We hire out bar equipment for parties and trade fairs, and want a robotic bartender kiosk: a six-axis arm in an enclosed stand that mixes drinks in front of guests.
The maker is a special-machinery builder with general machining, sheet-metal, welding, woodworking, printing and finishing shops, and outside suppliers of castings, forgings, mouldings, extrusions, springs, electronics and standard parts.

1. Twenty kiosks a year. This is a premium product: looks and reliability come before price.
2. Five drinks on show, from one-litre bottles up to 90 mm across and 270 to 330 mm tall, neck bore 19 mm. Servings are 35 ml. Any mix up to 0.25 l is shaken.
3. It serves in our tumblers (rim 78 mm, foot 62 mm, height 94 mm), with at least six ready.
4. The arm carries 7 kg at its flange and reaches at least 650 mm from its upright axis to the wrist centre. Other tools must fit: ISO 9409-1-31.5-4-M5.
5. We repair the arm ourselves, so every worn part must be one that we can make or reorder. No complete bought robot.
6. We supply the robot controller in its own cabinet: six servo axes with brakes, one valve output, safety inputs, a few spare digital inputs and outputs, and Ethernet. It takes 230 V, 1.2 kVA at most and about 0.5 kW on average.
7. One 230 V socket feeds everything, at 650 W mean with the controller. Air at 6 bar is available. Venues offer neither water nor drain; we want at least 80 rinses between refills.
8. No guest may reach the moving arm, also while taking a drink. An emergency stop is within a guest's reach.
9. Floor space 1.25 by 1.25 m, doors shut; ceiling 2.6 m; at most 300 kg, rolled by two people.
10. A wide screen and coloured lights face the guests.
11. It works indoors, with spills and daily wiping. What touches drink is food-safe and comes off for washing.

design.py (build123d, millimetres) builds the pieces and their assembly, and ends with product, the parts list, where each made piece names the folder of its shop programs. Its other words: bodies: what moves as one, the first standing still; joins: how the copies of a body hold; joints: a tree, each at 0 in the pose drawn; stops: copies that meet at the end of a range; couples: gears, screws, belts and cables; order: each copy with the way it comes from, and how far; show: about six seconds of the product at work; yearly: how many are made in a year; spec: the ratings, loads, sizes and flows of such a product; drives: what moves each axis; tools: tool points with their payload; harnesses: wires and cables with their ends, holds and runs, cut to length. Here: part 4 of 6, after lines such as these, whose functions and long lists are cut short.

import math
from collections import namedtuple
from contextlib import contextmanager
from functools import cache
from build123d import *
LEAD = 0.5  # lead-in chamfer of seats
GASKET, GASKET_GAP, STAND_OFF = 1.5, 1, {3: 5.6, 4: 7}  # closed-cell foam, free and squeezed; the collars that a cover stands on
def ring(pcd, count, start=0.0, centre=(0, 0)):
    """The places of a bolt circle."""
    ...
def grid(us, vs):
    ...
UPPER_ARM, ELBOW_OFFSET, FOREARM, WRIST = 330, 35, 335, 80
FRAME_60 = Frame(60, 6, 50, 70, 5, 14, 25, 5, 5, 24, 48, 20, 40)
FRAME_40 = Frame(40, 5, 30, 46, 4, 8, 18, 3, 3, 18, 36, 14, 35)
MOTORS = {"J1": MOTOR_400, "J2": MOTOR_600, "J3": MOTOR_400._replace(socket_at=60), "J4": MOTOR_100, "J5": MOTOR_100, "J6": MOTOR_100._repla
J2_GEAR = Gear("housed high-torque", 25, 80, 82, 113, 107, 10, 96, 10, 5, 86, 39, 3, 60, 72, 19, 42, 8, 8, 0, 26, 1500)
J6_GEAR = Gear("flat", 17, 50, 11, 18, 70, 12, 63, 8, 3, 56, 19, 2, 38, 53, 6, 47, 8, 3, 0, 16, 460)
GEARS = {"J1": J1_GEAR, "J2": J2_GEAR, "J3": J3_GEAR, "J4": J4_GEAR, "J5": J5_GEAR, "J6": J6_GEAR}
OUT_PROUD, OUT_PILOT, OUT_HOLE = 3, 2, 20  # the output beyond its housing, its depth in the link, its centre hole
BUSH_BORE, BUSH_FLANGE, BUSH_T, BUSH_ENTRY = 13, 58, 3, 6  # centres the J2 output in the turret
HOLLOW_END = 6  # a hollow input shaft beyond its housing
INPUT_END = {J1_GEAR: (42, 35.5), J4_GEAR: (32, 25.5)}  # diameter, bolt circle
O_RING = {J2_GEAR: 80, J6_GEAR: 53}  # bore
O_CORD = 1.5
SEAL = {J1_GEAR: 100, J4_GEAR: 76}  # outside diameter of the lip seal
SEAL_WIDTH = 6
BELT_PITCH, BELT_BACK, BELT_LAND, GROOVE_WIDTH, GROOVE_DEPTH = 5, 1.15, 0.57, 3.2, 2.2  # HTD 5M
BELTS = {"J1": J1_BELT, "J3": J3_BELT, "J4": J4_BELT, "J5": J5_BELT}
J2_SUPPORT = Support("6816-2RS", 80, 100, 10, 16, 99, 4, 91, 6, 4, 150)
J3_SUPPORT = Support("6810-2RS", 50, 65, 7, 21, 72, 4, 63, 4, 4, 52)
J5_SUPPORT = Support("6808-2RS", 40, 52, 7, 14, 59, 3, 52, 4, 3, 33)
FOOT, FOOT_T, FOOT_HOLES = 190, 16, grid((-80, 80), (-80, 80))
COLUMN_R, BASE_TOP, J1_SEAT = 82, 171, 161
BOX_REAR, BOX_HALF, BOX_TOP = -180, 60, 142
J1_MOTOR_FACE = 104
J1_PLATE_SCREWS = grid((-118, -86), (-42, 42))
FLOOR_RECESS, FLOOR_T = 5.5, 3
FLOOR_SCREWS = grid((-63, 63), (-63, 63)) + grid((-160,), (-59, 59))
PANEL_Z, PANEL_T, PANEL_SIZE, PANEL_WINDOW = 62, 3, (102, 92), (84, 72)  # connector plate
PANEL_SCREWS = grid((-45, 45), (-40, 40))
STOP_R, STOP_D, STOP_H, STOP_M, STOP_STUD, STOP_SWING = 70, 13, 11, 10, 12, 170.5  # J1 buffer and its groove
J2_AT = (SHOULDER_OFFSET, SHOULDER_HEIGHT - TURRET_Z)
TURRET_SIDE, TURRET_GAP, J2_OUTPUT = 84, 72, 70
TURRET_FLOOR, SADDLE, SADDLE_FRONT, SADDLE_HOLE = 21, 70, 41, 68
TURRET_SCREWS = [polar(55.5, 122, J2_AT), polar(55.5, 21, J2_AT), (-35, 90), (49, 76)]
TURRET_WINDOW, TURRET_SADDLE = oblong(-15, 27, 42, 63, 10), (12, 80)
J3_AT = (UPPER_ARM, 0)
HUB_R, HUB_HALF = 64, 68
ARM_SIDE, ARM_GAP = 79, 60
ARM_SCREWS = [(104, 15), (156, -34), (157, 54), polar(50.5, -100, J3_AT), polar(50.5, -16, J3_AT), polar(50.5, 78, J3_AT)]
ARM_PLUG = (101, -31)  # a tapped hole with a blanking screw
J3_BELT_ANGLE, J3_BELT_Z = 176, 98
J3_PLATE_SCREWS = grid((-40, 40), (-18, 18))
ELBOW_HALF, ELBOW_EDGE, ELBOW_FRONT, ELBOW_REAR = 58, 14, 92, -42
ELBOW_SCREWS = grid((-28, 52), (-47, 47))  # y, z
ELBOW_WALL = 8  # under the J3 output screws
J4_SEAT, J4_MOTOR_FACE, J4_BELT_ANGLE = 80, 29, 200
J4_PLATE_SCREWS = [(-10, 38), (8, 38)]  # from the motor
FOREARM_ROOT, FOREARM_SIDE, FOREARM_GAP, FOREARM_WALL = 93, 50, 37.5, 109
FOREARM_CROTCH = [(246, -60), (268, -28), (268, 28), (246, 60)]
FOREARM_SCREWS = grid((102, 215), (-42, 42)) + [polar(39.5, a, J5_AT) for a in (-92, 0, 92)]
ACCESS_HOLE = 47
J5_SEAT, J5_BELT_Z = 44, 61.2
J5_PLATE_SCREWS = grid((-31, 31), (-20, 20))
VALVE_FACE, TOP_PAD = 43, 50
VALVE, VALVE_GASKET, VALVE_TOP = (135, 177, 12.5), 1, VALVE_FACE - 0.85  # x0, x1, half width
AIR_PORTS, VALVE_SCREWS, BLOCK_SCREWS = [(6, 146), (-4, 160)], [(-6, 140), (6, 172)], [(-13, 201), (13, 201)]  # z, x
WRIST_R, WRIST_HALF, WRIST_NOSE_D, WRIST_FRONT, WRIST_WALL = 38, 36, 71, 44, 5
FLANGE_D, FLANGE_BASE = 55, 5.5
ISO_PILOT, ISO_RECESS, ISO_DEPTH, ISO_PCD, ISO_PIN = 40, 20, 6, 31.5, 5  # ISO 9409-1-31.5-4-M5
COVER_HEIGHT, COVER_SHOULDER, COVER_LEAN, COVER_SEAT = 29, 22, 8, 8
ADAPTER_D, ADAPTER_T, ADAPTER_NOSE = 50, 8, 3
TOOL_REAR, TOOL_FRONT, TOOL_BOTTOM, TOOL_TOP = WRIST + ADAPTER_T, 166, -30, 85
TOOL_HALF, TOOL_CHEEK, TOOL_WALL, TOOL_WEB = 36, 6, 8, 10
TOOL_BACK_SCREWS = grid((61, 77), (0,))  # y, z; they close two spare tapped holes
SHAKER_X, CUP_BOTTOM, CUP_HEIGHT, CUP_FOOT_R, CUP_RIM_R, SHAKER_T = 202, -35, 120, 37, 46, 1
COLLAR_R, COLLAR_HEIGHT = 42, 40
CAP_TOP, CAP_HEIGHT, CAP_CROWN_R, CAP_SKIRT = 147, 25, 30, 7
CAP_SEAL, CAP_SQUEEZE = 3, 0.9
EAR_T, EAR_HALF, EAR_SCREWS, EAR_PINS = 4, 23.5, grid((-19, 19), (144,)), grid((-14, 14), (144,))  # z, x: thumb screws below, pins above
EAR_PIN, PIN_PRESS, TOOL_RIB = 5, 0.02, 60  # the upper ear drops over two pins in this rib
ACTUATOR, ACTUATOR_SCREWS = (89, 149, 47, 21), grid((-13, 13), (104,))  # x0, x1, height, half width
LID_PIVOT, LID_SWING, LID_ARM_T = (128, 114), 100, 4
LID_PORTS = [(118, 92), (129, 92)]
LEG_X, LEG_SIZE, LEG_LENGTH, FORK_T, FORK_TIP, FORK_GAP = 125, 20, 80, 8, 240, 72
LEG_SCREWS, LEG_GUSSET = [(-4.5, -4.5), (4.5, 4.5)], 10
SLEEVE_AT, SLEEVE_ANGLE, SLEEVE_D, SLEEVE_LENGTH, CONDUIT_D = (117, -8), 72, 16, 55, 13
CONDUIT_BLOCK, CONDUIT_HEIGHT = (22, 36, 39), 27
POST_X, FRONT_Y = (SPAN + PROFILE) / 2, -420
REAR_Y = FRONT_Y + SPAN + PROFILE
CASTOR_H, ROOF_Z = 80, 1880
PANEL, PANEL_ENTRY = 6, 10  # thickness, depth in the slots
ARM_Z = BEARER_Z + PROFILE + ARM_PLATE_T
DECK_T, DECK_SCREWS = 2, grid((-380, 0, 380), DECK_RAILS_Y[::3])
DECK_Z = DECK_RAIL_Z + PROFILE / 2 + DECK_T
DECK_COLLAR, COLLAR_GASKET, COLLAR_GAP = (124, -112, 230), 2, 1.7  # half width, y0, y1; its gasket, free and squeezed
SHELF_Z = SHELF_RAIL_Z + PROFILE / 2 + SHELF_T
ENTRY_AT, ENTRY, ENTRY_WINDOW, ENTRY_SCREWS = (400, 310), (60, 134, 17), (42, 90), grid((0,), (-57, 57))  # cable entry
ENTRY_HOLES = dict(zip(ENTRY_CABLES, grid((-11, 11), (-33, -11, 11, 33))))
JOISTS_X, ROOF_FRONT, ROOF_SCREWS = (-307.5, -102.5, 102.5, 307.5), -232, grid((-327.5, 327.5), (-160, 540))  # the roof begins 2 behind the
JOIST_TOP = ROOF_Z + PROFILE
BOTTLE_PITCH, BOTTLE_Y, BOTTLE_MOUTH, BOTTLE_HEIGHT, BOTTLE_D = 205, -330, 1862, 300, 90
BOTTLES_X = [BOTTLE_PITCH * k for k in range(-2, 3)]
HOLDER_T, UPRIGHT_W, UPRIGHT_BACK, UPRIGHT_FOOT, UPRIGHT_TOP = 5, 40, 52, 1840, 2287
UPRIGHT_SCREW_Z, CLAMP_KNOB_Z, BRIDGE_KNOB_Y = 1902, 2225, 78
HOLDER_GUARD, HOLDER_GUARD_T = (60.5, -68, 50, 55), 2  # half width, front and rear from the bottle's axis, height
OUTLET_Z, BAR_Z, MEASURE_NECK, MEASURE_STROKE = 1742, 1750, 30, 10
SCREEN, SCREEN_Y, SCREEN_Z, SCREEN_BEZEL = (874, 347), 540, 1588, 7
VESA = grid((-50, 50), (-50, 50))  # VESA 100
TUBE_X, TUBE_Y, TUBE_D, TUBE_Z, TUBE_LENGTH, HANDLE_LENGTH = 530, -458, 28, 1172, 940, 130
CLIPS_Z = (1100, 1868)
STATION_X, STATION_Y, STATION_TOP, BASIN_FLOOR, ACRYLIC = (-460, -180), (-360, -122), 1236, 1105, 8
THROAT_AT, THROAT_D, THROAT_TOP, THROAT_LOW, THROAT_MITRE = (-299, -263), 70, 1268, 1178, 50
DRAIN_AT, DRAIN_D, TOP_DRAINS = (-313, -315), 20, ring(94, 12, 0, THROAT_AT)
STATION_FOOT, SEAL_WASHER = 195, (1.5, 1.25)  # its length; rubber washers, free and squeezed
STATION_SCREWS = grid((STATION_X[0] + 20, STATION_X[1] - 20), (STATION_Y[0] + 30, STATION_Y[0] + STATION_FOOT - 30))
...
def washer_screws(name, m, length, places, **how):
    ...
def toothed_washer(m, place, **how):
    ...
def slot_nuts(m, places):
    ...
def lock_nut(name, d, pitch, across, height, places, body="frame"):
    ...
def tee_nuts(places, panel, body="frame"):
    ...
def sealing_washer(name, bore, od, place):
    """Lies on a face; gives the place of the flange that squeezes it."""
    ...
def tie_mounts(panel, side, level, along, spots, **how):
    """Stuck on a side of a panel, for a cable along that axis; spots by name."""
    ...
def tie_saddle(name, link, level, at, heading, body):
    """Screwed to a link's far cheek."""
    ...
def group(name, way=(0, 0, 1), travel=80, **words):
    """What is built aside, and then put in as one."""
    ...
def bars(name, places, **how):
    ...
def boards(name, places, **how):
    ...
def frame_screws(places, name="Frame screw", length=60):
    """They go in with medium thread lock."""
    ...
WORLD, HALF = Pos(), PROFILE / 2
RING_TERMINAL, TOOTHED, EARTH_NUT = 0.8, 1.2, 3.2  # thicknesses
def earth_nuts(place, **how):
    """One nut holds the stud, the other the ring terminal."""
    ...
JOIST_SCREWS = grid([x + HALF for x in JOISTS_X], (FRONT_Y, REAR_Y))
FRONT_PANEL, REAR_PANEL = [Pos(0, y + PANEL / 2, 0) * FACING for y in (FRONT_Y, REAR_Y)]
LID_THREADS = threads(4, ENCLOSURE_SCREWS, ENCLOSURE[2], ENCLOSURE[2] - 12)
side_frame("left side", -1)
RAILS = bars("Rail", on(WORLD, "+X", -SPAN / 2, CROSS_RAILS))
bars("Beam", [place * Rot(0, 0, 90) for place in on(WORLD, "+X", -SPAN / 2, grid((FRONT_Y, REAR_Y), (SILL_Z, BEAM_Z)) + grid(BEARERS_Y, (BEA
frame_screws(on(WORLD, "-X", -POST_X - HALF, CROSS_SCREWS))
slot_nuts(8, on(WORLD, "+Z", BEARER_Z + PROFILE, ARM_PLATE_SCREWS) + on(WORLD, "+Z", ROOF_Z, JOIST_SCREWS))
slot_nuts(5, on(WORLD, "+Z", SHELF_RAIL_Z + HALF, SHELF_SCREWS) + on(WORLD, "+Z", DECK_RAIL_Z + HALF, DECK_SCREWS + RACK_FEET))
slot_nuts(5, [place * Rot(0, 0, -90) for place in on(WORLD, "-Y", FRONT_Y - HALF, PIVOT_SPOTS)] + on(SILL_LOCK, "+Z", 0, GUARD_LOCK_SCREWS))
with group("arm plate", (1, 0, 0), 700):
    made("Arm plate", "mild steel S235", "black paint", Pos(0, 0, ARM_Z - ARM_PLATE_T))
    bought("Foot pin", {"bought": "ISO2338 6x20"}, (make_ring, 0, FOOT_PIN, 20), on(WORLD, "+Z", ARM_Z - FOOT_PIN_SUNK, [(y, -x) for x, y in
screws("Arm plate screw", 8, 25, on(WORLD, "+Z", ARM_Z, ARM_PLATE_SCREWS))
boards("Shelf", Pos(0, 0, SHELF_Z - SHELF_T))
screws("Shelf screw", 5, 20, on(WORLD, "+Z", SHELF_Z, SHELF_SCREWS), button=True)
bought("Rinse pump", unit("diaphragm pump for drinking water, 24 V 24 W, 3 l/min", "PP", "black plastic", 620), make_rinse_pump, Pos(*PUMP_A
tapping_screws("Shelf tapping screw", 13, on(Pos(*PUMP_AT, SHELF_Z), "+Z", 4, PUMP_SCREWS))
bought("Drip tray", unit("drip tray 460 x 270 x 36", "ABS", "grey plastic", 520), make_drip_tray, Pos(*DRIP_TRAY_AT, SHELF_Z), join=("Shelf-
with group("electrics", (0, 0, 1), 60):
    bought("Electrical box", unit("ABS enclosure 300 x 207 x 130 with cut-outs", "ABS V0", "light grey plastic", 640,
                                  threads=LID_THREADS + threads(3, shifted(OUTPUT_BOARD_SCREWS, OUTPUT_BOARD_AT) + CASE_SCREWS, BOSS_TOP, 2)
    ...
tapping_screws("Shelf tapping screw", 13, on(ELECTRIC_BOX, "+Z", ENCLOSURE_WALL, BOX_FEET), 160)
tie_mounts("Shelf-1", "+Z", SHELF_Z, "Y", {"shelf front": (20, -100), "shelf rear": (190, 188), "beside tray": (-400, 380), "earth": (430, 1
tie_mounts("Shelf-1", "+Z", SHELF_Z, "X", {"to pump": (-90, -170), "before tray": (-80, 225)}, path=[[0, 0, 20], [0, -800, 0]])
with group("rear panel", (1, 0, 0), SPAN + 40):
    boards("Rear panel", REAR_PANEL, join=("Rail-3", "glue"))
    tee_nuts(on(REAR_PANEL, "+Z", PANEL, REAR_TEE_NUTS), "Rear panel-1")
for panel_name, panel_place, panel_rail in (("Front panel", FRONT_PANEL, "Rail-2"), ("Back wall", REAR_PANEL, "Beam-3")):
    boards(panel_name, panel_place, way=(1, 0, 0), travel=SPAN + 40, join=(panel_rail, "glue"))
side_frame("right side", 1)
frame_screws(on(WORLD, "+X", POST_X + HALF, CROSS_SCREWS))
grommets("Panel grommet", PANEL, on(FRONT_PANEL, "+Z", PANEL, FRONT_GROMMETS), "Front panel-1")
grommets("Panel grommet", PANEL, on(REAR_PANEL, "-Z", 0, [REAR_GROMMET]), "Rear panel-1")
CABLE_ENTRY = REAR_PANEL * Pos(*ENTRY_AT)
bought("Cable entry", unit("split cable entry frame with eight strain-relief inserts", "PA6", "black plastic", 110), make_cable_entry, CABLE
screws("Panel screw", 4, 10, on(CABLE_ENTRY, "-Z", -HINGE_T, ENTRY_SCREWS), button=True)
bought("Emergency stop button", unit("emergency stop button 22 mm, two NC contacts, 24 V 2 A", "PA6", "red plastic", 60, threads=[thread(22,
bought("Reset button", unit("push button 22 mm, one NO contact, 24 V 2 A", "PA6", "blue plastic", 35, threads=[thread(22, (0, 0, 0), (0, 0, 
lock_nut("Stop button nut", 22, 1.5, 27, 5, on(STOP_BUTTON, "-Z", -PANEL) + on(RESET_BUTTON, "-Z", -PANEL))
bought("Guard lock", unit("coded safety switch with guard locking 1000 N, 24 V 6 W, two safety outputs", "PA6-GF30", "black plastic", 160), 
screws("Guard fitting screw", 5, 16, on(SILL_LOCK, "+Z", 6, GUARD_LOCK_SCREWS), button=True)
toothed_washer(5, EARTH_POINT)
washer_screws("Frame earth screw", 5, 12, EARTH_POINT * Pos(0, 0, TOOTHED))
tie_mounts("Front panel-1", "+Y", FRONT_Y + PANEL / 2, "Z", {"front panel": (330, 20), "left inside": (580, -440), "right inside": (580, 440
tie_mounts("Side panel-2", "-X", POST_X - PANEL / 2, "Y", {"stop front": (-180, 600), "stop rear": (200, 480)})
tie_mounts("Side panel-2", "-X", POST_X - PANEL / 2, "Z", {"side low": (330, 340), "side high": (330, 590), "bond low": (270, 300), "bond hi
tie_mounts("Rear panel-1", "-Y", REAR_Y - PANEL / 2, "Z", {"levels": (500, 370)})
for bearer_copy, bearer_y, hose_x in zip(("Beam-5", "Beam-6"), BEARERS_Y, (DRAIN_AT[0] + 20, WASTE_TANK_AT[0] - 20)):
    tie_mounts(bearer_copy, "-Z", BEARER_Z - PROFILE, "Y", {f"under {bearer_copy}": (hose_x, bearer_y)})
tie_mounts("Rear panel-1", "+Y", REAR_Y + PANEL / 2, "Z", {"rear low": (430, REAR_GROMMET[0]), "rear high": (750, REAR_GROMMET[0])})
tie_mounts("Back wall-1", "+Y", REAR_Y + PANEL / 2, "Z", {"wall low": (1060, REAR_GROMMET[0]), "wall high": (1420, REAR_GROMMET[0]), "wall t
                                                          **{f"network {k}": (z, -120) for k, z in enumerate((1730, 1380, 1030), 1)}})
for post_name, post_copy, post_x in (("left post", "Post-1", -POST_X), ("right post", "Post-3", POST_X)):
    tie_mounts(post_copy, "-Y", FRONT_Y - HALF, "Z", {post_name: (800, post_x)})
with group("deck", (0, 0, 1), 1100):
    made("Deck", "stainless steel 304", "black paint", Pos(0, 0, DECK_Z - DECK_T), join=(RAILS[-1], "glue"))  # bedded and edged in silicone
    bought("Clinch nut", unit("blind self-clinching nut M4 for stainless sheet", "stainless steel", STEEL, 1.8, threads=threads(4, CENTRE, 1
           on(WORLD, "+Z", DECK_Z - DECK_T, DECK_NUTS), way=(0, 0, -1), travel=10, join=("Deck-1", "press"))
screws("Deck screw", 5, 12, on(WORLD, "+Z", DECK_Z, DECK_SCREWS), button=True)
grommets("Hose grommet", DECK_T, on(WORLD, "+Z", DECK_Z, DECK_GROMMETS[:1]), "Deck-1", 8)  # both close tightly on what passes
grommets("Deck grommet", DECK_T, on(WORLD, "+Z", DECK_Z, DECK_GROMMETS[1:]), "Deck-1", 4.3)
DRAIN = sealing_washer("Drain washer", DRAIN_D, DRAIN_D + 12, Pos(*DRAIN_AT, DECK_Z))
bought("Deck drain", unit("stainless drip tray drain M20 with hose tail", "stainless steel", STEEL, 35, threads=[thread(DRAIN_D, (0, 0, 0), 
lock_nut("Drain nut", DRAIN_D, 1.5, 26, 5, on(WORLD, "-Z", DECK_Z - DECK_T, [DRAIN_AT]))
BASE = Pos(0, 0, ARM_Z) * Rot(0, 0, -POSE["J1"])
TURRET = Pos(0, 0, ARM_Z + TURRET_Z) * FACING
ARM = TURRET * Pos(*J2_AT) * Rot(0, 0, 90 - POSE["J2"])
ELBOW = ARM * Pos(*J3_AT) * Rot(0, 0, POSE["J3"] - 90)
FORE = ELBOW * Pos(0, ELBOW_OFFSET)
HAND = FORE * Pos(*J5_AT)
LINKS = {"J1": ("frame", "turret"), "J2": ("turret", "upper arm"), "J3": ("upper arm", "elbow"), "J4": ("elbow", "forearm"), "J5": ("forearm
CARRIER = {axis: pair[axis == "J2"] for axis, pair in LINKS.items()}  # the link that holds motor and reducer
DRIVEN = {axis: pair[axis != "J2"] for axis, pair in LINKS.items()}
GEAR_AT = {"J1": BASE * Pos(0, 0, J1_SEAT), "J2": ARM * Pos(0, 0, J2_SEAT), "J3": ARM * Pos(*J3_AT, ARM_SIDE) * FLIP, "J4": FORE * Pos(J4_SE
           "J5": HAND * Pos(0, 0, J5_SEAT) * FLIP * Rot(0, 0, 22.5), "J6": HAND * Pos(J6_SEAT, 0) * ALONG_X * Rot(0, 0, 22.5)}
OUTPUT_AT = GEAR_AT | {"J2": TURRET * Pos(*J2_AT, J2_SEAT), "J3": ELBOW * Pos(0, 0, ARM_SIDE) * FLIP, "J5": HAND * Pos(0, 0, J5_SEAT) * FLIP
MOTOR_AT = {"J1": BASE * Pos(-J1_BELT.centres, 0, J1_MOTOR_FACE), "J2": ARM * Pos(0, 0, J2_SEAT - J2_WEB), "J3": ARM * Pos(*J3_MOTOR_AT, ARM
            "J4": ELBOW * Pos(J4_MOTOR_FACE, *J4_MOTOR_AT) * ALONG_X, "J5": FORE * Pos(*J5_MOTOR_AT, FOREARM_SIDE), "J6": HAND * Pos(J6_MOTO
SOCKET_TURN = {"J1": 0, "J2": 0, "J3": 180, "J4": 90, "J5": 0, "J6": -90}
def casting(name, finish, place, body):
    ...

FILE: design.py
def reducer(axis, way=(0, 0, 1)):
    g = GEARS[axis]
    what = f"strain wave reducer, {g.kind} unit {g.size} with crossed roller bearing, {g.ratio} to 1, {g.lasting} N m lasting, {g.rated} N m at 2000 rpm"
    end = threads(3, ring(INPUT_END[g][1], 6), -g.back - HOLLOW_END, 5.2 - g.back - HOLLOW_END) if g.bore else []
    bought(f"{axis} reducer housing", unit(what, "alloy steel", "grey steel", 0.66 * g.grams), (make_reducer_housing, g), GEAR_AT[axis], CARRIER[axis], way=way)
    bought(f"{axis} reducer output", unit(what, "bearing steel", "bright steel", 0.24 * g.grams, threads=threads(g.out_screw, ring(g.out_pcd, g.out_count), g.front, output_thread(g))),
           (make_reducer_output, g), OUTPUT_AT[axis], DRIVEN[axis], together=True)
    bought(f"{axis} wave generator", unit(what, "alloy steel", "bright steel", 0.1 * g.grams, threads=end), (make_wave_generator, g), GEAR_AT[axis] if axis in BELTS else motor_place(axis) * Pos(0, 0, MOTORS[axis].frame.nose - CAM_SEAT[g][1]),
           f"{axis} input" if axis in BELTS else f"{axis} rotor", together=True)


def reducer_screws(axis, length):
    g = GEARS[axis]
    screws(f"{axis} reducer screw", g.screw, length, on(GEAR_AT[axis], "+Z" if g.flange > 0 else "-Z", g.flange, ring(g.pcd, g.count)), CARRIER[axis])


def output_screws(axis, wall, length):
    g = GEARS[axis]
    screws(f"{axis} output screw with thread lock", g.out_screw, length, on(OUTPUT_AT[axis], "+Z", g.front + wall, ring(g.out_pcd, g.out_count)), DRIVEN[axis])


def motor_place(axis):
    return MOTOR_AT[axis] * Rot(0, 0, SOCKET_TURN[axis])


def motor(axis, screw_length):
    m, place = MOTORS[axis], motor_place(axis)
    f = m.frame
    what = f"AC servomotor {axis}, {f.square} square, 200 V {m.watts} W {m.torque} N m, with 24 V spring brake {round(1.3 * m.torque, 1)} N m and absolute encoder"
    bought(f"{axis} motor stator", unit(what, "electrical steel", "black paint", 0.52 * m.grams), (make_motor_stator, m), place, CARRIER[axis], way=(0, 0, -1), travel=160)
    bought(f"{axis} motor brake", unit(what, "steel", "blackened steel", 0.22 * m.grams), (make_motor_brake, m), place, CARRIER[axis], together=True)
    bought(f"{axis} motor encoder", unit(what, "PBT-GF30", "red plastic", 0.03 * m.grams), (make_motor_encoder, m), place, CARRIER[axis], together=True)
    bought(f"{axis} motor rotor", unit(what, "steel", "bright steel", 0.23 * m.grams, threads=threads(f.end_screw, CENTRE, f.nose, f.nose - 10)), (make_motor_rotor, m), place, f"{axis} rotor", together=True)
    screws(f"{axis} motor screw", f.screw, screw_length, on(place, "-Z", -f.flange, ring(f.pcd, 4, 45)), CARRIER[axis])


def pulley(axis, place, shaft, way=(0, 0, 1)):
    """The rotor's pulley guides the belt by its flanges; the input's is plain, so that the belt slides on."""
    f, b, flanged, body = MOTORS[axis].frame, BELTS[axis], shaft == "rotor", f"{axis} {shaft}"
    entry = unit(f"timing pulley HTD 5M, {b.driver} teeth, {b.width} mm belt, bore {f.shaft}, keyway, no hub, {'two' if flanged else 'no'} flanges", "aluminium", "aluminium", b.driver * b.width / 8,
                 threads=[thread(4, (-f.shaft / 2, 0, 0), (-f.shaft / 2 - 5.5, 0, 0))])
    bought(f"{axis} pulley" if flanged else f"{body} pulley", entry, (make_pulley, f, b.driver, b.width, flanged), place, body, way=way)
    bought("Pulley set screw", {"bought": "ISO4026 M4x5"}, (make_set_screw, 4, 5), on(place, "-X", -f.shaft / 2 - 5), body, travel=14)


def belt_level(axis):
    """How far the belt's middle lies ahead of the motor's face."""
    g, b = GEARS[axis], BELTS[axis]
    end = g.back + HOLLOW_END + (b.width + 1) / 2
    return {"J1": J1_SEAT - end - J1_MOTOR_FACE, "J3": J3_BELT_Z - ARM_SIDE, "J4": J4_SEAT - end - J4_MOTOR_FACE, "J5": J5_BELT_Z - FOREARM_SIDE}[axis]


def belt_drive(axis, way, travel):
    """The motor on its plate, with its pulley."""
    with group(f"{axis} drive", direction(MOTOR_AT[axis], 0, 0, way), travel):
        made(f"{axis} motor plate", "mild steel S235", "zinc steel", MOTOR_AT[axis], CARRIER[axis])
        motor(axis, 2 * MOTORS[axis].frame.screw + 2)
        pulley(axis, motor_place(axis) * Pos(0, 0, belt_level(axis)), "rotor")


def belt(axis):
    b, wheel = BELTS[axis], Plane(MOTOR_AT[axis] * Pos(0, 0, belt_level(axis)))
    centre = GEAR_AT[axis].position.project_to_plane(wheel)
    entry = unit(f"timing belt HTD 5M, {b.width} wide, endless, {b.teeth * BELT_PITCH} long", "rubber", "black rubber", b.teeth * b.width / 55, flexible=True)
    bought(f"{axis} belt", entry, (make_belt, b), Plane(centre, wheel.origin - centre, wheel.z_dir).location, CARRIER[axis], in_place="wound")  # hung in the motor's pulley and slid on to the plain one while the motor plate is loose


def hollow_gear(axis, screw_length):
    g, b = GEARS[axis], BELTS[axis]
    end = GEAR_AT[axis] * Pos(0, 0, -g.back - HOLLOW_END)
    with group(f"{axis} gear", direction(end, 0, 0, 1), 90):
        reducer(axis)
        made(f"{axis} hollow pulley", "aluminium 6061-T6", "aluminium", end, f"{axis} input", way=(0, 0, -1))
        screws(f"{axis} pulley screw", 3, b.width + 5, on(end, "-Z", -b.width - 1, ring(INPUT_END[g][1], 6)), f"{axis} input")
    reducer_screws(axis, screw_length)


def seal_and_tube(axis, link, wall):
    g = GEARS[axis]
    bought(f"{axis} lip seal", unit(f"radial shaft seal {g.body} x {SEAL[g]} x {SEAL_WIDTH}, NBR", "rubber NBR", "black rubber", g.body / 6), (make_lip_seal, g),
           GEAR_AT[axis] * Pos(0, 0, g.front - OUT_PILOT - SEAL_WIDTH), DRIVEN[axis], way=(0, 0, -1), join=(link, "press"))
    return GEAR_AT[axis] * Pos(0, 0, g.front + wall)


def o_ring(axis):
    bore = O_RING[GEARS[axis]]
    bought(f"{axis} O-ring", {"bought": f"ORING {bore}x{O_CORD}"}, (make_o_ring, bore), GEAR_AT[axis] * Pos(0, 0, 0.4 * O_CORD), CARRIER[axis])


def support_bearing(axis, s, place, link):
    outer, inner = LINKS[axis][::-1]
    what = f"sealed ball bearing {s.name}, {s.bore} x {s.od} x {s.width}"
    bought(f"{axis} bearing outer ring", unit(what, "bearing steel", "bright steel", 0.7 * s.grams), (make_bearing_ring, s, False), place, outer, way=(0, 0, -1), join=(link, "press"))
    bought(f"{axis} bearing inner ring", unit(what, "bearing steel", "bright steel", 0.3 * s.grams), (make_bearing_ring, s, True), place, inner, together=True, join=(f"{axis} trunnion-1", "press"))


def support_trunnion(axis, s, place):
    place = place * FLIP * Rot(0, 0, -90)
    made(f"{axis} trunnion", "aluminium 7075-T6", "aluminium", place, LINKS[axis][0])
    screws(f"{axis} trunnion screw", s.screw, 4 * s.screw - 4, on(place, "+Z", s.flange_t, ring(s.pcd, s.count, 45)), LINKS[axis][0], button=True)


def covers(name, pieces, link, seat, spots, m, length, head, body):
    for side, cover in zip(("+Z", "-Z"), pieces):
        way, level = sign(side), sign(side) * (seat + GASKET_GAP)
        made(f"{name} gasket", "foam", "black rubber", link * Pos(0, 0, way * (seat + GASKET / 2) - GASKET / 2), body, way=(0, 0, way), join=(f"{body.capitalize()}-1", "glue"))  # self-adhesive closed-cell NBR sponge
        turned_over = way < 0 and pieces[0] == pieces[1]
        made(cover, "PA12", YELLOW, link * Pos(0, 0, level) * (FLIP if turned_over else Pos()), body, way=(0, 0, 1 if turned_over else way))
        screws(f"{name} cover screw", m, length, on(link, side, level + way * head, spots), body)


def fittings(name, height, places, body, throttle=False):
    what = "meter-out speed controller, push-in elbow" if throttle else "push-in elbow"
    entry = unit(f"{what} M5 for 4 mm hose, {height} high", "brass", "nickel", 9 if throttle else 6, threads=[thread(5, (0, 0, 0), (0, 0, -4), True)])
    bought(name, entry, (make_elbow_fitting, height, throttle), places, body)


PANEL_PLACE = BASE * Pos(BOX_REAR, 0, PANEL_Z) * Plane((0, 0, 0), (0, -1, 0), (-1, 0, 0)).location

with group("arm", (0, 0, 1), 1200):
    casting("Base", "#26282c paint", BASE, "frame")
    hollow_gear("J1", 20)
    belt_drive("J1", -1, 160)
    belt("J1")
    washer_screws("J1 plate screw", 5, 40, on(BASE, "+Z", BOX_TOP - 1, J1_PLATE_SCREWS))
    bought("J1 stop buffer", unit(f"stop buffer {STOP_D} x {STOP_H}, a polyurethane sleeve on an M{STOP_M} stud of class 12.9", "steel", "black rubber", 14, threads=[thread(STOP_M, (0, 0, 0), (0, 0, -STOP_STUD), True)]), make_stop_buffer, BASE * Pos(-STOP_R, 0, BASE_TOP))
    with group("turret", (0, 0, 1), 120):
        casting("Turret", YELLOW, TURRET, "turret")
        made("J1 cable tube", "aluminium 6061-T6", "aluminium", seal_and_tube("J1", "Turret-1", 8), "turret", join=("Turret-1", "glue"), travel=300)
    output_screws("J1", 8, 14)
    bought("Turret sealing cap", unit(f"sealing end cap {SADDLE_HOLE} x 7, NBR", "rubber NBR", "black rubber", 20), (make_sealing_cap, SADDLE_HOLE, 7), on(TURRET, "+Y", SADDLE), "turret", join=("Turret-1", "press"), travel=180)

    with group("upper arm", direction(ARM, 1, 0, 0), 200):
        casting("Upper arm", YELLOW, ARM, "upper arm")
        bought("Blanking screw", {"bought": "ISO4026 M6x5"}, (make_set_screw, 6, 5), on(ARM, "+Z", HUB_HALF, [ARM_PLUG]) + on(ARM, "-Z", -HUB_HALF, [ARM_PLUG]), "upper arm", travel=20)
        o_ring("J2")
        reducer("J2")
        reducer_screws("J2", 20)
        support_bearing("J2", J2_SUPPORT, ARM * Pos(0, 0, -HUB_HALF), "Upper arm-1")
    J2_BUSH = TURRET * Pos(*J2_AT, TURRET_SIDE)
    bought("J2 bush O-ring", {"bought": f"ORING {OUT_HOLE}x{O_CORD}"}, (make_o_ring, OUT_HOLE), J2_BUSH * Pos(0, 0, -0.4 * O_CORD), "turret")
    made("J2 centring bush", "stainless steel 303", STEEL, J2_BUSH, "turret")
    output_screws("J2", TURRET_SIDE - J2_OUTPUT + BUSH_T, 30)
    motor("J2", 14)
    screws("J2 cam screw with thread lock", 5, 10, motor_place("J2") * Pos(0, 0, FRAME_60.nose + CAM_SEAT[J2_GEAR][2]), "J2 rotor")
    bought("J2 sealing cap", unit(f"sealing end cap {BUSH_BORE} x 4.5, NBR", "rubber NBR", "black rubber", 1), (make_sealing_cap, BUSH_BORE, 4.5), J2_BUSH * Pos(0, 0, BUSH_T - LEAD), "turret", join=("J2 centring bush-1", "press"))
    support_trunnion("J2", J2_SUPPORT, TURRET * Pos(*J2_AT, -TURRET_SIDE))

    with group("elbow", direction(ARM, 1, 0, 0), 200):
        casting("Elbow housing", YELLOW, ELBOW, "elbow")
        support_bearing("J3", J3_SUPPORT, ELBOW * Pos(0, 0, -ELBOW_HALF), "Elbow housing-1")
    reducer("J3", (0, 0, -1))
    reducer_screws("J3", 16)
    output_screws("J3", ELBOW_WALL, 16)
    support_trunnion("J3", J3_SUPPORT, ARM * Pos(*J3_AT, -ARM_SIDE))
    belt_drive("J3", 1, 120)
    pulley("J3", GEAR_AT["J3"] * Pos(0, 0, ARM_SIDE - J3_BELT_Z), "input", (0, 0, -1))
    belt("J3")
    screws("J3 plate screw", 5, 14, on(MOTOR_AT["J3"], "+Z", 5, J3_PLATE_SCREWS), "upper arm")

    hollow_gear("J4", 14)
    belt_drive("J4", -1, 140)
    belt("J4")
    screws("J4 plate screw", 4, 12, on(MOTOR_AT["J4"], "-Z", 0, J4_PLATE_SCREWS), "elbow")
    with group("forearm", direction(FORE, 1, 0, 0), 100):
        casting("Forearm", YELLOW, FORE, "forearm")
        made("J4 cable tube", "aluminium 6061-T6", "aluminium", seal_and_tube("J4", "Forearm-1", 7), "forearm", join=("Forearm-1", "glue"), travel=380)
    output_screws("J4", 7, 12)
    bought("Forearm sealing cap", unit(f"sealing end cap {ACCESS_HOLE} x 6, NBR", "rubber NBR", "black rubber", 10), (make_sealing_cap, ACCESS_HOLE, 6), on(FORE, "+X", FOREARM_CROTCH[1][0]), "forearm", join=("Forearm-1", "press"), travel=140)
    with group("valve", path=[direction(FORE, 0, -1, 0), direction(FORE, 0, 0, -80)]):
        bought("Solenoid valve", unit("5/2 solenoid valve 24 V 1 W, base-mounted", "aluminium", "light grey plastic", 45, threads=[thread(3, (x, VALVE_TOP, z), (x, VALVE_TOP - 7, z)) for z, x in VALVE_SCREWS]),
               make_solenoid_valve, FORE, "forearm")
        made("Valve gasket", "rubber NBR", "black rubber", on(FORE, "+Y", VALVE_TOP), "forearm")
    screws("Valve screw", 3, 12, on(FORE, "+Y", TOP_PAD, VALVE_SCREWS), "forearm", button=True)

    with group("wrist", direction(FORE, 1, 0, 0), 120):
        casting("Wrist", YELLOW, HAND, "wrist")
        support_bearing("J5", J5_SUPPORT, HAND * Pos(0, 0, -WRIST_HALF), "Wrist-1")
    reducer("J5", (0, 0, -1))
    reducer_screws("J5", 10)
    output_screws("J5", WRIST_WALL, 10)
    support_trunnion("J5", J5_SUPPORT, HAND * Pos(0, 0, -FOREARM_SIDE))
    belt_drive("J5", 1, 120)
    pulley("J5", GEAR_AT["J5"] * Pos(0, 0, J5_SEAT - J5_BELT_Z), "input", (0, 0, -1))
    belt("J5")
    screws("J5 plate screw", 4, 10, on(MOTOR_AT["J5"], "+Z", 4, J5_PLATE_SCREWS), "forearm")

    with group("J6 drive", direction(HAND, 1, 0, 0), 100):
        made("J6 motor adapter", "aluminium 6061-T6", "aluminium", MOTOR_AT["J6"], "wrist")
        motor("J6", 12)
    o_ring("J6")
    reducer("J6")
    reducer_screws("J6", 25)
    screws("J6 cam screw with thread lock", 3, 8, motor_place("J6") * Pos(0, 0, FRAME_40.nose + CAM_SEAT[J6_GEAR][2]), "J6 rotor")
    FLANGE = HAND * Pos(WRIST, 0) * ALONG_X
    made("Tool flange", "stainless steel 303", STEEL, FLANGE * Pos(0, 0, -FLANGE_T), "flange")
    output_screws("J6", FLANGE_BASE - 3.2, 6)

    tie_saddle("turret", TURRET, -TURRET_SIDE, TURRET_SADDLE, 60, "turret")
    with group("connector plate", direction(PANEL_PLACE, 0, 0, 1), 60):
        made("Connector plate", "steel DC01", "zinc steel", PANEL_PLACE)
        for socket_name, socket_at in zip(("Power socket", "Signal socket"), SOCKETS):
            bought(socket_name, unit(f"circular bulkhead {socket_name.lower()} M25, 37 crimp contacts, 250 V 5 A, keyed", "zinc", "nickel", 45, threads=[thread(SOCKET_D, (0, 0, 0), (0, 0, -10), True, 1.5)]),
                   (make_socket, SOCKET_D, 10, 30), PANEL_PLACE * Pos(*socket_at, PANEL_T))
        lock_nut("Socket nut", SOCKET_D, 1.5, 28, 4, on(PANEL_PLACE, "-Z", 0, SOCKETS))
        bought("Air inlet", unit("bulkhead push-in fitting M12 for 4 mm hose", "brass", "nickel", 16, threads=[thread(12, (0, 0, 0), (0, 0, -10), True, 1)]), (make_socket, 12, 10, 16), PANEL_PLACE * Pos(*AIR_INLET, PANEL_T))
        lock_nut("Air inlet nut", 12, 1, 14, 4, on(PANEL_PLACE, "-Z", 0, [AIR_INLET]))
        bought("Battery box", unit("panel battery box with four AA alkaline cells, 6 V", "ABS", "black plastic", 120), make_battery_box, PANEL_PLACE * Pos(*BATTERY_AT, PANEL_T))
        screws("Battery box screw", 3, 6, on(PANEL_PLACE * Pos(*BATTERY_AT), "+Z", PANEL_T + 2, grid((0,), (-21, 21))), button=True)
        screws("Earth stud", 4, 12, on(PANEL_PLACE, "+Z", PANEL_T, [EARTH_STUD]), button=True, finish=STEEL)
        toothed_washer(4, on(PANEL_PLACE, "-Z", 0, [EARTH_STUD]))
        earth_nuts(*on(PANEL_PLACE, "-Z", 0, [EARTH_STUD]))
    screws("Connector plate screw", 4, 10, on(PANEL_PLACE, "+Z", PANEL_T, PANEL_SCREWS), button=True)
    with group("floor plate", (0, 0, -1), 60):
        made("Floor plate", "aluminium 5052-H32", "aluminium", BASE * Pos(0, 0, FLOOR_RECESS - FLOOR_T))
        BATTERY_BOARD_PLACE = BASE * Pos(*BATTERY_BOARD_AT, FLOOR_RECESS + SPACER)
        BOARD_SPACER = unit(f"nylon spacer 3.2 x 6 x {SPACER}", "PA6", "white plastic", 0.2), (make_ring, 3.2, 6, SPACER)
        bought("Board spacer", *BOARD_SPACER, on(BATTERY_BOARD_PLACE, "+Z", -SPACER, BATTERY_BOARD_SCREWS))
        made("Battery board", "FR4", "green", BATTERY_BOARD_PLACE)
        screws("Board screw", 3, 12, on(BATTERY_BOARD_PLACE, "+Z", BOARD_T, BATTERY_BOARD_SCREWS))
    screws("Floor plate screw", 4, 8, on(BASE, "-Z", FLOOR_RECESS - FLOOR_T, FLOOR_SCREWS), button=True)

    covers("Turret", ("Turret drive cover", "Turret cable cover"), TURRET, TURRET_SIDE, TURRET_SCREWS, 4, 16, COVER_SEAT, "turret")
    covers("Arm", ("Arm belt cover", "Arm cable cover"), ARM, ARM_SIDE, ARM_SCREWS, 4, 16, COVER_SEAT, "upper arm")
    covers("Forearm", ("Forearm cover", "Forearm cover"), FORE, FOREARM_SIDE, FOREARM_SCREWS, 3, 10, 3.2, "forearm")
    made("Elbow gasket", "foam", "black rubber", on(ELBOW, "+X", ELBOW_REAR - GASKET), "elbow", way=(0, 0, -1), join=("Elbow housing-1", "glue"))
    made("Elbow cover", "PA12", YELLOW, ELBOW, "elbow", way=(-1, 0, 0))
    screws("Elbow cover screw", 4, 12, on(ELBOW, "-X", ELBOW_REAR - GASKET_GAP - 4, ELBOW_SCREWS), "elbow")
OVER_SILL = [[0, 0, 100], [0, -800, 0]]
for half_way, half_turn in ((1, Pos()), (-1, Pos(0, 0, DECK_T) * Rot(0, 180, 0))):
    washer_screws("Foot bolt", 10, 30, on(WORLD, "+Z", ARM_Z + FOOT_T, [at for at in FOOT_HOLES if at[0] * half_way > 0]), path=[[0, 0, 140], [60 * half_way, 0, 0], *OVER_SILL])
    made("Collar gasket", "silicone", "black rubber", Pos(0, 0, DECK_Z) * half_turn, path=[[120 * half_way, 0, 0], *OVER_SILL])
    made("Deck collar", "stainless steel 304", "black paint", Pos(0, 0, DECK_Z + COLLAR_GAP) * half_turn, path=[[0, 0, 1], [120 * half_way, 0, 0], *OVER_SILL])
screws("Deck fitting screw", 4, 10, on(WORLD, "+Z", DECK_Z + COLLAR_GAP + DECK_T, DECK_NUTS[:4]), button=True, path=OVER_SILL)

# ---------------------------------------------------------------- tool
UPRIGHT_ON_ARM = Rot(-90, 0, 0)  # z of a piece along a link's y
SHAKER = HAND * Pos(SHAKER_X, 0) * UPRIGHT_ON_ARM
LEG = HAND * Pos(LEG_X, TOOL_BOTTOM - LEG_LENGTH) * ALONG_Y
SLEEVE = HAND * Pos(*SLEEVE_AT, TOOL_HALF + SLEEVE_D / 2 + 1.2) * Rot(0, 0, SLEEVE_ANGLE) * ALONG_X
CONDUIT_HOLDER = FORE * Pos(BLOCK_SCREWS[0][1], TOP_PAD) * UPRIGHT_ON_ARM
CUP_RIM = CUP_BOTTOM + CUP_HEIGHT
LID_ACTUATOR = "pneumatic rotary actuator, double vane, size 20, 100 degrees, 1.7 N m at 6 bar"
SEAL_FACE = CUP_RIM + COLLAR_HEIGHT - CAP_SQUEEZE

bought("Flange pin", {"bought": "ISO2338 5x18"}, (make_ring, 0, ISO_PIN, 18), FLANGE * Pos(ISO_PCD / 2, 0, -5), "flange", join=("Tool flange-1", "press"))  # m6 in H7, tapped in and shut in by the tool
made("Tool adapter", "aluminium 6061-T6", "aluminium", FLANGE, "flange")
with group("tool", direction(HAND, 1, 0, 0), 60):
    made("Tool body", "aluminium 6061-T6", "anodised aluminium", HAND, "flange")
    bought("Ear pin", {"bought": "ISO2338 5x14", "finish": STEEL}, (make_ring, 0, EAR_PIN, 14), on(HAND, "+Y", TOOL_RIB - TOOL_WALL, EAR_PINS), "flange", join=("Tool body-1", "press"))
    screws("Tool back screw", 5, 8, on(HAND, "-X", TOOL_REAR, TOOL_BACK_SCREWS), "flange", finish=STEEL)
    made("Fork leg", "aluminium 6061-T6", "anodised aluminium", LEG, "flange", way=(0, 0, -1))
    screws("Leg screw", 4, 16, on(LEG, "+Z", LEG_LENGTH + TOOL_WALL, LEG_SCREWS), "flange", finish=STEEL)
    made("Glass fork", "aluminium 5052-H32", "dark grey paint", LEG * Rot(0, 0, 90) * FLIP, "flange")
    screws("Leg screw", 4, 16, on(LEG, "-Z", -FORK_T, LEG_SCREWS), "flange", finish=STEEL)
screws("Tool screw", 5, 25, on(FLANGE, "+Z", ADAPTER_T + TOOL_WEB, ring(ISO_PCD, 4, 45)), "flange", finish=STEEL, path=[[120, 0, 0], [0, -600, 0]])
with group("shaker", path=[direction(HAND, 0, 7, 0), direction(HAND, 60, 0, 0)]):  # with the lid open and two thumb screws out, it lifts off for washing
    made("Shaker cup", "stainless steel 304", "polished stainless steel", SHAKER * Pos(0, 0, CUP_BOTTOM), "flange")
    made("Shaker collar", "stainless steel 304", "polished stainless steel", SHAKER * Pos(0, 0, CUP_RIM), "flange", join=("Shaker cup-1", "weld"))
    made("Strainer", "stainless steel 304", STEEL, SHAKER * Pos(0, 0, CUP_RIM + COLLAR_HEIGHT - 12) * Rot(0, 0, -90), "flange", join=("Shaker collar-1", "weld"))
    for ear_name, ear_y in zip(("Lower ear", "Upper ear"), EARS_Y):
        made(ear_name, "stainless steel 304", STEEL, SHAKER * Pos(0, 0, ear_y), "flange", way=(-1, 0, 0), join=("Shaker cup-1", "weld"))
bought("Lower ear screw", unit("knurled thumb screw DIN 464 M4 x 12 with nylon locking patch", "stainless steel", STEEL, 8, threads=[thread(4, (0, 0, 0), (0, 0, -12), True)]),
       (make_thumb_screw, 4, 12), on(HAND, "-Y", TOOL_BOTTOM, EAR_SCREWS), "flange", path=[[0, 0, -30], [30, 0, 0], [0, -600, 0]])
with group("lid drive", direction(HAND, 0, 1, 0), 100):
    bought("Lid actuator", unit(LID_ACTUATOR, "aluminium", "anodised aluminium", 240, threads=threads(5, LID_PORTS, ACTUATOR[3], ACTUATOR[3] - 6)), make_lid_actuator, HAND, "flange", way=(0, 1, 0))
    bought("Lid actuator shaft", unit(LID_ACTUATOR, "stainless steel", STEEL, 40, threads=threads(4, [LID_PIVOT], ACTUATOR[3] + 4.7, ACTUATOR[3] - 6)), make_lid_actuator_shaft, HAND, "lid", together=True)
    with group("lid", direction(HAND, 0, 0, 1), 100):
        made("Shaker cap", "stainless steel 304", "polished stainless steel", SHAKER * Pos(0, 0, CAP_TOP) * FLIP, "lid")
        made("Lid arm", "stainless steel 304", STEEL, HAND * Pos(0, 0, ACTUATOR[3] + 1), "lid", way=(0, 1, 0), join=("Shaker cap-1", "weld"))
        made("Cap plate", "stainless steel 304", STEEL, SHAKER * Pos(0, 0, SEAL_FACE + CAP_SEAL), "lid", way=(0, 0, -1), join=("Shaker cap-1", "weld"))
        made("Cap seal", "foam", "black rubber", SHAKER * Pos(0, 0, SEAL_FACE), "lid", way=(0, 0, -1), join=("Cap plate-1", "glue"))  # food-grade closed-cell silicone sponge
    screws("Lid screw", 4, 10, on(HAND, "+Z", ACTUATOR[3] + 1 + LID_ARM_T, [LID_PIVOT]), "lid", button=True, finish=STEEL)
screws("Actuator screw", 4, 50, on(HAND, "+Y", TOOL_TOP + ACTUATOR[2] - 4.5, ACTUATOR_SCREWS), "flange", finish=STEEL)
LID_FITTINGS = [place * Rot(0, 0, -90) for place in on(HAND, "+Z", ACTUATOR[3], LID_PORTS)]
fittings("Actuator fitting", 23, LID_FITTINGS, "flange", throttle=True)  # set to 0.5 s a stroke; the lid is either shut or fully open
AIR_FITTINGS = [place * Rot(0, 0, 90) for place in on(FORE, "+Y", TOP_PAD, AIR_PORTS)]
fittings("Forearm fitting", 23, AIR_FITTINGS, "forearm")
made("Conduit block", "aluminium 6061-T6", "aluminium", CONDUIT_HOLDER, "forearm")
screws("Conduit block screw", 4, 40, on(FORE, "+Y", TOP_PAD + CONDUIT_BLOCK[2] - 5, BLOCK_SCREWS), "forearm", finish=STEEL)
bought("Conduit set screw", {"bought": "ISO4026 M4x6"}, (make_set_screw, 4, 6), on(CONDUIT_HOLDER, "+Z", CONDUIT_BLOCK[2]), "forearm", travel=15)  # its tip enters a corrugation
bought("Conduit clip", unit("P-clip 16 x 12, stainless", "stainless steel", STEEL, 6), make_p_clip, HAND * Pos(*CLIP_SCREW_AT, TOOL_HALF) * Rot(0, 0, SLEEVE_ANGLE), "flange")
bought("Conduit sleeve", unit("end sleeve for corrugated conduit 10", "brass", "nickel", 30), make_conduit_sleeve, SLEEVE, "flange", way=(0, 0, -1), join=("Conduit clip-1", "clamp"))
screws("Conduit clip screw", 4, 8, on(HAND, "+Z", TOOL_HALF + 2, [CLIP_SCREW_AT]), "flange", button=True, finish=STEEL)

# ---------------------------------------------------------------- screen and stations
SCREEN_PLACE = Pos(0, SCREEN_Y, SCREEN_Z) * FACING
MONITOR = "LCD monitor 37 inch, ultra-wide, 24 V 45 W, VESA 100"
SCREEN_BACK = SCREEN_Y - REAR_Y + PANEL / 2
bought("Screen", unit(MONITOR, "ABS", "black plastic", 4200, threads=threads(4, VESA, SCREEN_BACK, SCREEN_BACK + 10)), make_screen, SCREEN_PLACE, path=[[0, -60, 0], [0, 0, 600]])
bought("Screen panel", unit(MONITOR, "glass", "#5a3fc8 plastic", 1900), make_screen_panel, SCREEN_PLACE, together=True)
screws("Screen screw", 4, 14, on(SCREEN_PLACE, "-Z", SCREEN_BACK - PANEL, VESA), button=True)

with group("rinse station", (0, 0, 1), 1100):
    made("Station floor", "acrylic", "clear", Pos(0, 0, BASIN_FLOOR))
    NOZZLE = sealing_washer("Nozzle washer", 10, 20, Pos(*THROAT_AT, BASIN_FLOOR + ACRYLIC))
    bought("Rinse nozzle", unit("stainless spray nozzle with a side fan, bulkhead M10", "stainless steel", STEEL, 45, threads=[thread(10, (0, 0, 0), (0, 0, -18), True, 1)]), make_rinse_nozzle, NOZZLE)
    lock_nut("Nozzle nut", 10, 1, 14, 4, on(WORLD, "-Z", BASIN_FLOOR, [THROAT_AT]))
    for wall_y, wall_way in ((STATION_Y[0] + ACRYLIC, 1), (STATION_Y[1], -1)):
        made("Station wall", "acrylic", "clear", Pos(0, wall_y, 0) * FACING, way=(0, 0, wall_way), join=("Station floor-1", "glue"))
    made("Station top", "acrylic", "clear", Pos(0, 0, STATION_TOP - 2 * ACRYLIC), join=("Station wall-1", "glue"))  # sunk, so that run-off finds its drain holes
    made("Rinse throat", "acrylic", "clear", Pos(*THROAT_AT, THROAT_LOW) * Rot(0, 0, 180), join=("Station top-1", "glue"), travel=150)  # its slant opens toward the lid
    for number, (side_x, side_way) in enumerate(((STATION_X[0], -1), (STATION_X[1] - ACRYLIC, 1)), 1):
        made("Station side", "acrylic", "clear", Pos(side_x, 0, 0) * ALONG_X, way=(0, 0, side_way), join=("Station floor-1", "glue"))
        JOINS += [[f"Station side-{number}", other, "glue"] for other in ("Station wall-1", "Station wall-2", "Station top-1")]
        made("Station foot", "acrylic", "clear", Pos(STATION_X[number - 1], STATION_Y[0] + STATION_FOOT / 2, DECK_Z) * Rot(0, 0, 90 + 90 * side_way), way=(0, 0, -1), join=(f"Station side-{number}", "glue"))
screws("Station screw", 4, 14, on(WORLD, "+Z", DECK_Z + ACRYLIC, STATION_SCREWS), button=True, finish=STEEL, path=OVER_SILL)
bought("Waste bin", unit("clear food container 2.8 l with drain spigot", "copolyester", "clear", 350), make_waste_bin, Pos(*DRAIN_AT, DECK_Z), join=("Deck-1", "rests"), path=[[0, 0, 5], [0, 245, 0], [-50, 0, 0], [0, 0, 600], [0, -800, 0]])

RACK_PLACE = Pos(*RACK_ORIGIN, RACK_TOP - RACK_T)
FASCIA = Pos(*RACK_ORIGIN, RACK_TOP) * FACING
LAMP_BOARD_PLACE = FASCIA * Pos(0, -LAMP_DROP, -RACK_T - SPACER - BOARD_T)
SENSOR_PLACE = FASCIA * Pos(SENSOR_AT[0], -SENSOR_AT[1])
with group("glass rack", path=[[0, 0, 30], [-30, 0, 0], [0, 0, 1100]]):
    made("Glass rack", "steel DC01", "black paint", RACK_PLACE)
    made("Rack tray", "aluminium 5052-H32", "anodised aluminium", RACK_PLACE * Pos(0, 0, RACK_T), join=("Glass rack-1", "glue"))
    made("Rack step", "aluminium 6063-T6", "black paint", RACK_PLACE * Pos(0, GLASS_ROWS[1], RACK_T + RACK_STEP[1] / 2), join=("Glass rack-1", "glue"))
    made("Rack tray", "aluminium 5052-H32", "anodised aluminium", RACK_PLACE * Pos(0, GLASS_ROWS[1] - GLASS_ROWS[0], RACK_T + RACK_STEP[1]), join=("Rack step-1", "glue"))
    bought("Lamp lens", unit("red panel lens for LED, 10 mm", "PC", "#ff1830 plastic", 1), make_lamp_lens, on(FASCIA, "+Z", 0, grid(RACK_PLACES, (-LAMP_DROP,))), join=("Glass rack-1", "glue"))
    bought("Board spacer", *BOARD_SPACER, on(FASCIA, "-Z", -RACK_T, grid(LAMP_BOARD_SCREWS, (-LAMP_DROP,))))
    made("Lamp board", "FR4", "green", LAMP_BOARD_PLACE, way=(0, 0, -1))
    screws("Board screw", 3, 12, on(LAMP_BOARD_PLACE, "-Z", 0, grid(LAMP_BOARD_SCREWS, (0,))))
    tie_mounts("Glass rack-1", "-Y", RACK_Y + RACK[1] - RACK_T, "Z", {"rack": (980, DECK_GROMMETS[1][0])})
    bought("Glass sensor", unit("ultrasonic sensor for clear objects, swivel head, 24 V, PNP, range 100 to 1000 with a taught window", "ABS", "grey plastic", 55), make_glass_sensor, SENSOR_PLACE)
    screws("Sensor screw", 3, 20, on(SENSOR_PLACE, "+Z", 16, grid((-26, 26), (0,))))
STAND_PLACE = Pos(*STAND_AT, STAND_TOP - STAND_T)
made("Serving stand", "stainless steel 304", STEEL, STAND_PLACE, travel=1100)
screws("Rack screw", 5, 16, on(WORLD, "+Z", DECK_Z + RACK_T, RACK_FEET), button=True)
(BOND_TOP,), (BOND_UNDER,) = on(WORLD, "+Z", DECK_Z + RACK_T, DECK_BOND), on(WORLD, "-Z", DECK_Z - DECK_T, DECK_BOND)  # both faces are masked from the coat
toothed_washer(4, BOND_TOP)
screws("Deck earth stud", 4, 16, BOND_TOP * Pos(0, 0, TOOTHED), button=True, finish=STEEL)
BY_DOORWAY = [[0, 0, -300], [-200, 0, 0], [0, 600, 0]]
toothed_washer(4, BOND_UNDER, path=BY_DOORWAY)
earth_nuts(BOND_UNDER, path=BY_DOORWAY)
screws("Deck fitting screw", 4, 10, on(WORLD, "+Z", DECK_Z + STAND_T, shifted(STAND_SCREWS, STAND_AT)), button=True)
TUMBLER = unit("tumbler 78 x 94", "glass", "clear", 180, prop=True), make_glass
bought("Glass", *TUMBLER, on(RACK_PLACE, "+Z", RACK_T, grid(RACK_PLACES, GLASS_ROWS[:1])), join=("Glass rack-1", "rests"), path=[[0, 0, 450], [-20, 0, 0], [0, -900, 0]])
bought("Glass", *TUMBLER, on(RACK_PLACE, "+Z", RACK_T + RACK_STEP[1], grid(RACK_PLACES, GLASS_ROWS[1:])), join=("Rack step-1", "rests"), path=[[0, 0, 450], [-20, 0, 0], [0, -900, 0]])
bought("Glass", *TUMBLER, on(STAND_PLACE, "+Z", STAND_T), join=("Serving stand-1", "rests"), way=(0, -1, 0), travel=420)

# ---------------------------------------------------------------- roof, bottles and lights
bars("Joist", [Pos(x, FRONT_Y - HALF, ROOF_Z + HALF) * Rot(-90, 0, 0) for x in JOISTS_X], way=(0, -1, 0))
bars("Edge joist", [Pos(x, FRONT_Y - HALF, ROOF_Z + HALF) * Rot(-90, 0, 0) for x in (-POST_X, POST_X)], way=(0, -1, 0))
BRIDGE_KNOBS = grid([-POST_X, *(x + way * HALF for x in JOISTS_X for way in (-1, 1)), POST_X], (BOTTLE_Y + BRIDGE_KNOB_Y,))
slot_nuts(5, [place * Rot(0, 0, 90) for place in on(WORLD, "+Z", JOIST_TOP, BRIDGE_KNOBS + ROOF_SCREWS)])
frame_screws(on(WORLD, "+Z", JOIST_TOP, JOIST_SCREWS), "Joist screw", 55)
frame_screws(on(WORLD, "+Z", JOIST_TOP, grid((-POST_X, POST_X), (FRONT_Y, REAR_Y))), "Post screw", 55)
boards("Roof strip", [Pos(x, 0, 0) * REAR_PANEL for x in BOTTLES_X], way=(0, 1, 0), join=("Beam-4", "glue"))
boards("Roof panel", Pos(0, 0, JOIST_TOP))
screws("Roof screw", 5, 16, on(WORLD, "+Z", JOIST_TOP + PANEL, ROOF_SCREWS), button=True)

tie_mounts("Roof panel-1", "+Z", JOIST_TOP + PANEL, "Y", {"roof": (-300, 440), "video roof": (-180, 460), "network roof": (-140, 460)})

ROOF_BOX = Pos(*ROOF_BOX_AT, JOIST_TOP + PANEL + ENCLOSURE[1] / 2) * FACING
bought("Roof box", unit("ABS enclosure 300 x 207 x 130 with cable slot", "ABS V0", "light grey plastic", 640, threads=LID_THREADS + threads(3, COMPUTER_SCREWS, BOSS_TOP, 2)), make_roof_box, ROOF_BOX, way=(0, 1, 0))
tee_nuts(on(WORLD, "-Z", JOIST_TOP, shifted(ROOF_BOX_SCREWS, ROOF_BOX_AT)), "Roof panel-1")
screws("Panel screw", 4, 10, on(WORLD, "+Z", JOIST_TOP + PANEL + ENCLOSURE_WALL, shifted(ROOF_BOX_SCREWS, ROOF_BOX_AT)), button=True)
bought("Computer", unit("fanless mini computer 24 V 12 W with Ethernet and Wi-Fi access point", "aluminium", "black paint", 600), (make_eared_case, COMPUTER, (COMPUTER_SCREWS[0][0], 0), COMPUTER_SCREWS), ROOF_BOX * Pos(0, 0, BOSS_TOP), travel=140)
screws("Case screw", 3, 8, on(ROOF_BOX, "+Z", BOSS_TOP + 2, COMPUTER_SCREWS))


def star_knobs(name, stud, places):
    bought(name, unit(f"star knob 32 with stud M5 x {stud}", "PA6", "black plastic", 16, threads=[thread(5, (0, 0, 0), (0, 0, -stud), True)]), (make_star_knob, stud), places)


MEASURE = "push-up spirit measure 35 ml with return spring and cork"
BOTTLE_PLACES = [Pos(x, BOTTLE_Y, 0) for x in BOTTLES_X]
DRINKS = [("Blackcurrant", "#1a0a30", 255), ("Grapefruit", "#e8583c", 272), ("Cranberry", "#d81e3c", 278), ("Grenadine", "#600c20", 278), ("Sloe gin", "#a01434", 200)]
for number, (holder, (drink, colour, level)) in enumerate(zip(BOTTLE_PLACES, DRINKS), 1):
    with group(f"bottle holder {number}", (0, 0, 1), 220):
        made("Bridge", "stainless steel 304", STEEL, holder * Pos(0, 0, JOIST_TOP))
        made("Upright", "structural steel S355", "black paint", holder * Pos(0, 0, UPRIGHT_FOOT), way=(0, -1, 0))  # the cold-forming grade S355MC, as the clamp
        screws("Upright screw", 5, 10, on(holder, "-Y", UPRIGHT_BACK - HOLDER_T, grid((UPRIGHT_SCREW_Z,), (-11, 11))), button=True, finish=STEEL)
        made("Holder guard", "stainless steel 304", STEEL, holder * Pos(0, 0, UPRIGHT_FOOT + HOLDER_T), travel=450)  # clamped by the measure's nut
        bought("Measure", unit(MEASURE, "copolyester", "chrome", 70, threads=[thread(MEASURE_NECK, (0, 0, UPRIGHT_FOOT), (0, 0, BOTTLE_MOUTH), True, 1.5)]), make_measure, holder, way=(0, 0, -1))
        bought("Measure plunger", unit(MEASURE, "stainless steel", "chrome", 40), make_measure_plunger, holder, f"plunger {number}", together=True)
        lock_nut("Measure nut", MEASURE_NECK, 1.5, 36, 6, holder * Pos(0, 0, UPRIGHT_FOOT + HOLDER_T + HOLDER_GUARD_T))
    bottle_name, bottle_shape = ("Gin bottle", (GIN_SHAPE, 16)) if number == len(DRINKS) else ("Bottle", (BOTTLE_SHAPE, 110))
    filled = f"{bottle_name.lower()} 1 l with its drink"
    bought(bottle_name, unit(filled, "glass", "clear", 600), (make_bottle, *bottle_shape), holder * Pos(0, 0, BOTTLE_MOUTH), join=(f"Measure-{number}", "press"), travel=450)  # corked upright with the holder lifted off, then turned over with it
    bought(drink, unit(filled, "water", f"{colour} plastic", 5.4 * level - 520), (make_drink, *bottle_shape, level), holder * Pos(0, 0, BOTTLE_MOUTH), together=True)
    with group(f"bottle clamp {number}", (0, 0, 1), 150):
        made("Bottle clamp", "structural steel S355", "black paint", holder * Pos(0, 0, CLAMP_Z))
        bought("Bottle pad", unit("self-adhesive rubber pad 30 x 3", "rubber", "black rubber", 2.5), (make_ring, 0, 30, 3), holder * Pos(0, 0, CLAMP_Z) * FLIP, join=(f"Bottle clamp-{number}", "glue"))
    star_knobs("Clamp knob", 10, on(holder, "+Y", UPRIGHT_BACK, [(CLAMP_KNOB_Z, 0)]))
star_knobs("Star knob", 15, on(WORLD, "+Z", JOIST_TOP + HOLDER_T, BRIDGE_KNOBS))

LIGHT = "LED light tube, blue, 24 V 14 W, 28 x 1070"
for number, tube_way in enumerate((-1, 1), 1):
    clip_places = [Pos(tube_way * POST_X, FRONT_Y - HALF, z) * FACING * Rot(0, 0, 90 - 90 * tube_way) for z in CLIPS_Z]
    clips = bought("Tube clip", unit("spring clip for 28 mm tube, with offset foot", "PA6", "black plastic", 6), make_tube_clip, clip_places)
    screws("Clip screw", 5, 12, [place * Pos(0, 0, 3) for place in clip_places], button=True)
    tube_place = Pos(tube_way * TUBE_X, TUBE_Y, TUBE_Z)
    bought("Light tube", unit(LIGHT, "PC", "#9db8ff plastic", 260), (make_ring, 0, TUBE_D, TUBE_LENGTH), tube_place, join=(clips[1], "clamp"), travel=900)
    bought("Light tube handle", unit(LIGHT, "ABS", "black plastic", 80), make_light_handle, tube_place, join=(clips[0], "clamp"), together=True)

# ---------------------------------------------------------------- canisters, by the service doorway
for tank_name, tank_kind, tank_size, tank_at, tank_dip in (("Water tank", "10 l with dip tube", TANK, TANK_AT, 8), ("Waste tank", "12 l with inlet", WASTE_TANK, WASTE_TANK_AT, 210)):
    bought(tank_name, unit(f"water canister {tank_kind}, vented cap and float switch 24 V", "HDPE", "white plastic", 600), (make_tank, tank_size, tank_dip),
           Pos(*tank_at, SHELF_Z + DRIP_TRAY_T), join=("Drip tray-1", "rests"), path=[[0, 0, 45], [0, 500, 0]])


# ================================================================ wiring
# Rails:   230 V 6 A     from a socket with a 30 mA residual-current breaker, through the inlet (switch, 8 A fuse) and the terminal block, to the power supply and to the outlet for the robot controller;
#                        supply, frame, deck with rack, and arm each have an earth wire
#          24 V 4.7 A    power supply to the output board; fused 3.15 A for screen and computer, 3.15 A for lights and pump, 0.5 A for the rack
#          200 V         the robot controller's six servo drivers, by the power socket: J1, J3 2.6 A, J2 3.8 A, J4, J5, J6 0.9 A; the phases have a plug of their own on each motor
#          24 V          the controller's six brake outputs (0.3 A each) by the power socket, its valve output by the signal socket
#          5 V           the controller's six encoder ports (0.1 A each), by the signal socket and a screened cable each
#          6 V           four cells, by the battery board, to the encoders' turn counters
# Inputs:  the stop button's two contacts and the guard lock's two outputs go to the controller's safety circuit, which cuts the drives and drops the brakes; the reset button starts it again after a stop.
#          The controller frees the hatch only while the arm stands parked with its drives off.
#          The glass sensor (by lamp board and output board) and the two float switches go to controller inputs. The controller has its own cabinet.
# Orders:  from a guest's phone or a hand-held tablet by Wi-Fi to the computer, and by Ethernet to the controller.
# Air:     6 bar from a compressor outside, through inlet and arm to the valve in the forearm, and by the conduit to the lid's actuator.
# Water:   the rinse pump, its suction hose and its rinse hose are of drinking-water grade.
def end(copy, by, place, at, out, row=None, **more):
    return {"on": copy, "by": by, "at": point(place, *at), "out": direction(place, *out), **({"row": direction(place, *row)} if row else {}), **more}


def tie(copy, place, at, along):
    return {"tie": copy, "at": point(place, *at), "along": direction(place, *along)}


def tied(d, *names):
    """Ties round a bundle, d across, on these mounts."""
    return {name: tie(MOUNTS[name][0], MOUNTS[name][1], (0, 0, 5.2 + d / 2), (1, 0, 0)) for name in names}


def via(place, *points):
    return [point(place, *at) for at in points]


def cable(kind, start, stop, nets, amps, first_pins=(1, 1), colours="brown blue black white", **more):
    colours = colours.split()
    return {"kind": kind, "from": start, "to": stop, "cores": [[net, *(str(pin + k) for pin in first_pins), colours[k], amps] for k, net in enumerate(nets.split())], **more}


def hose(d, start, stop):
    return {"kind": "black PU hose", "d": d, "from": start, "to": stop}


def entry_holds(*names):
    """The cable entry's inserts that grip these cables."""
    return {f"{name} entry": {"by": "Cable entry-1", "at": point(CABLE_ENTRY, *ENTRY_HOLES[name], -ENTRY[2] / 2), "along": [0, 1, 0]} for name in names}


def outside(*names):
    """Where these cables go on, to the wall or the controller."""
    return {f"{name} out": {"by": "open", "at": point(CABLE_ENTRY, *ENTRY_HOLES[name], -ENTRY[2] - 25), "out": [0, -1, 0]} for name in names}


def leaves(name):
    return f"{name} entry", 34, f"{name} out"
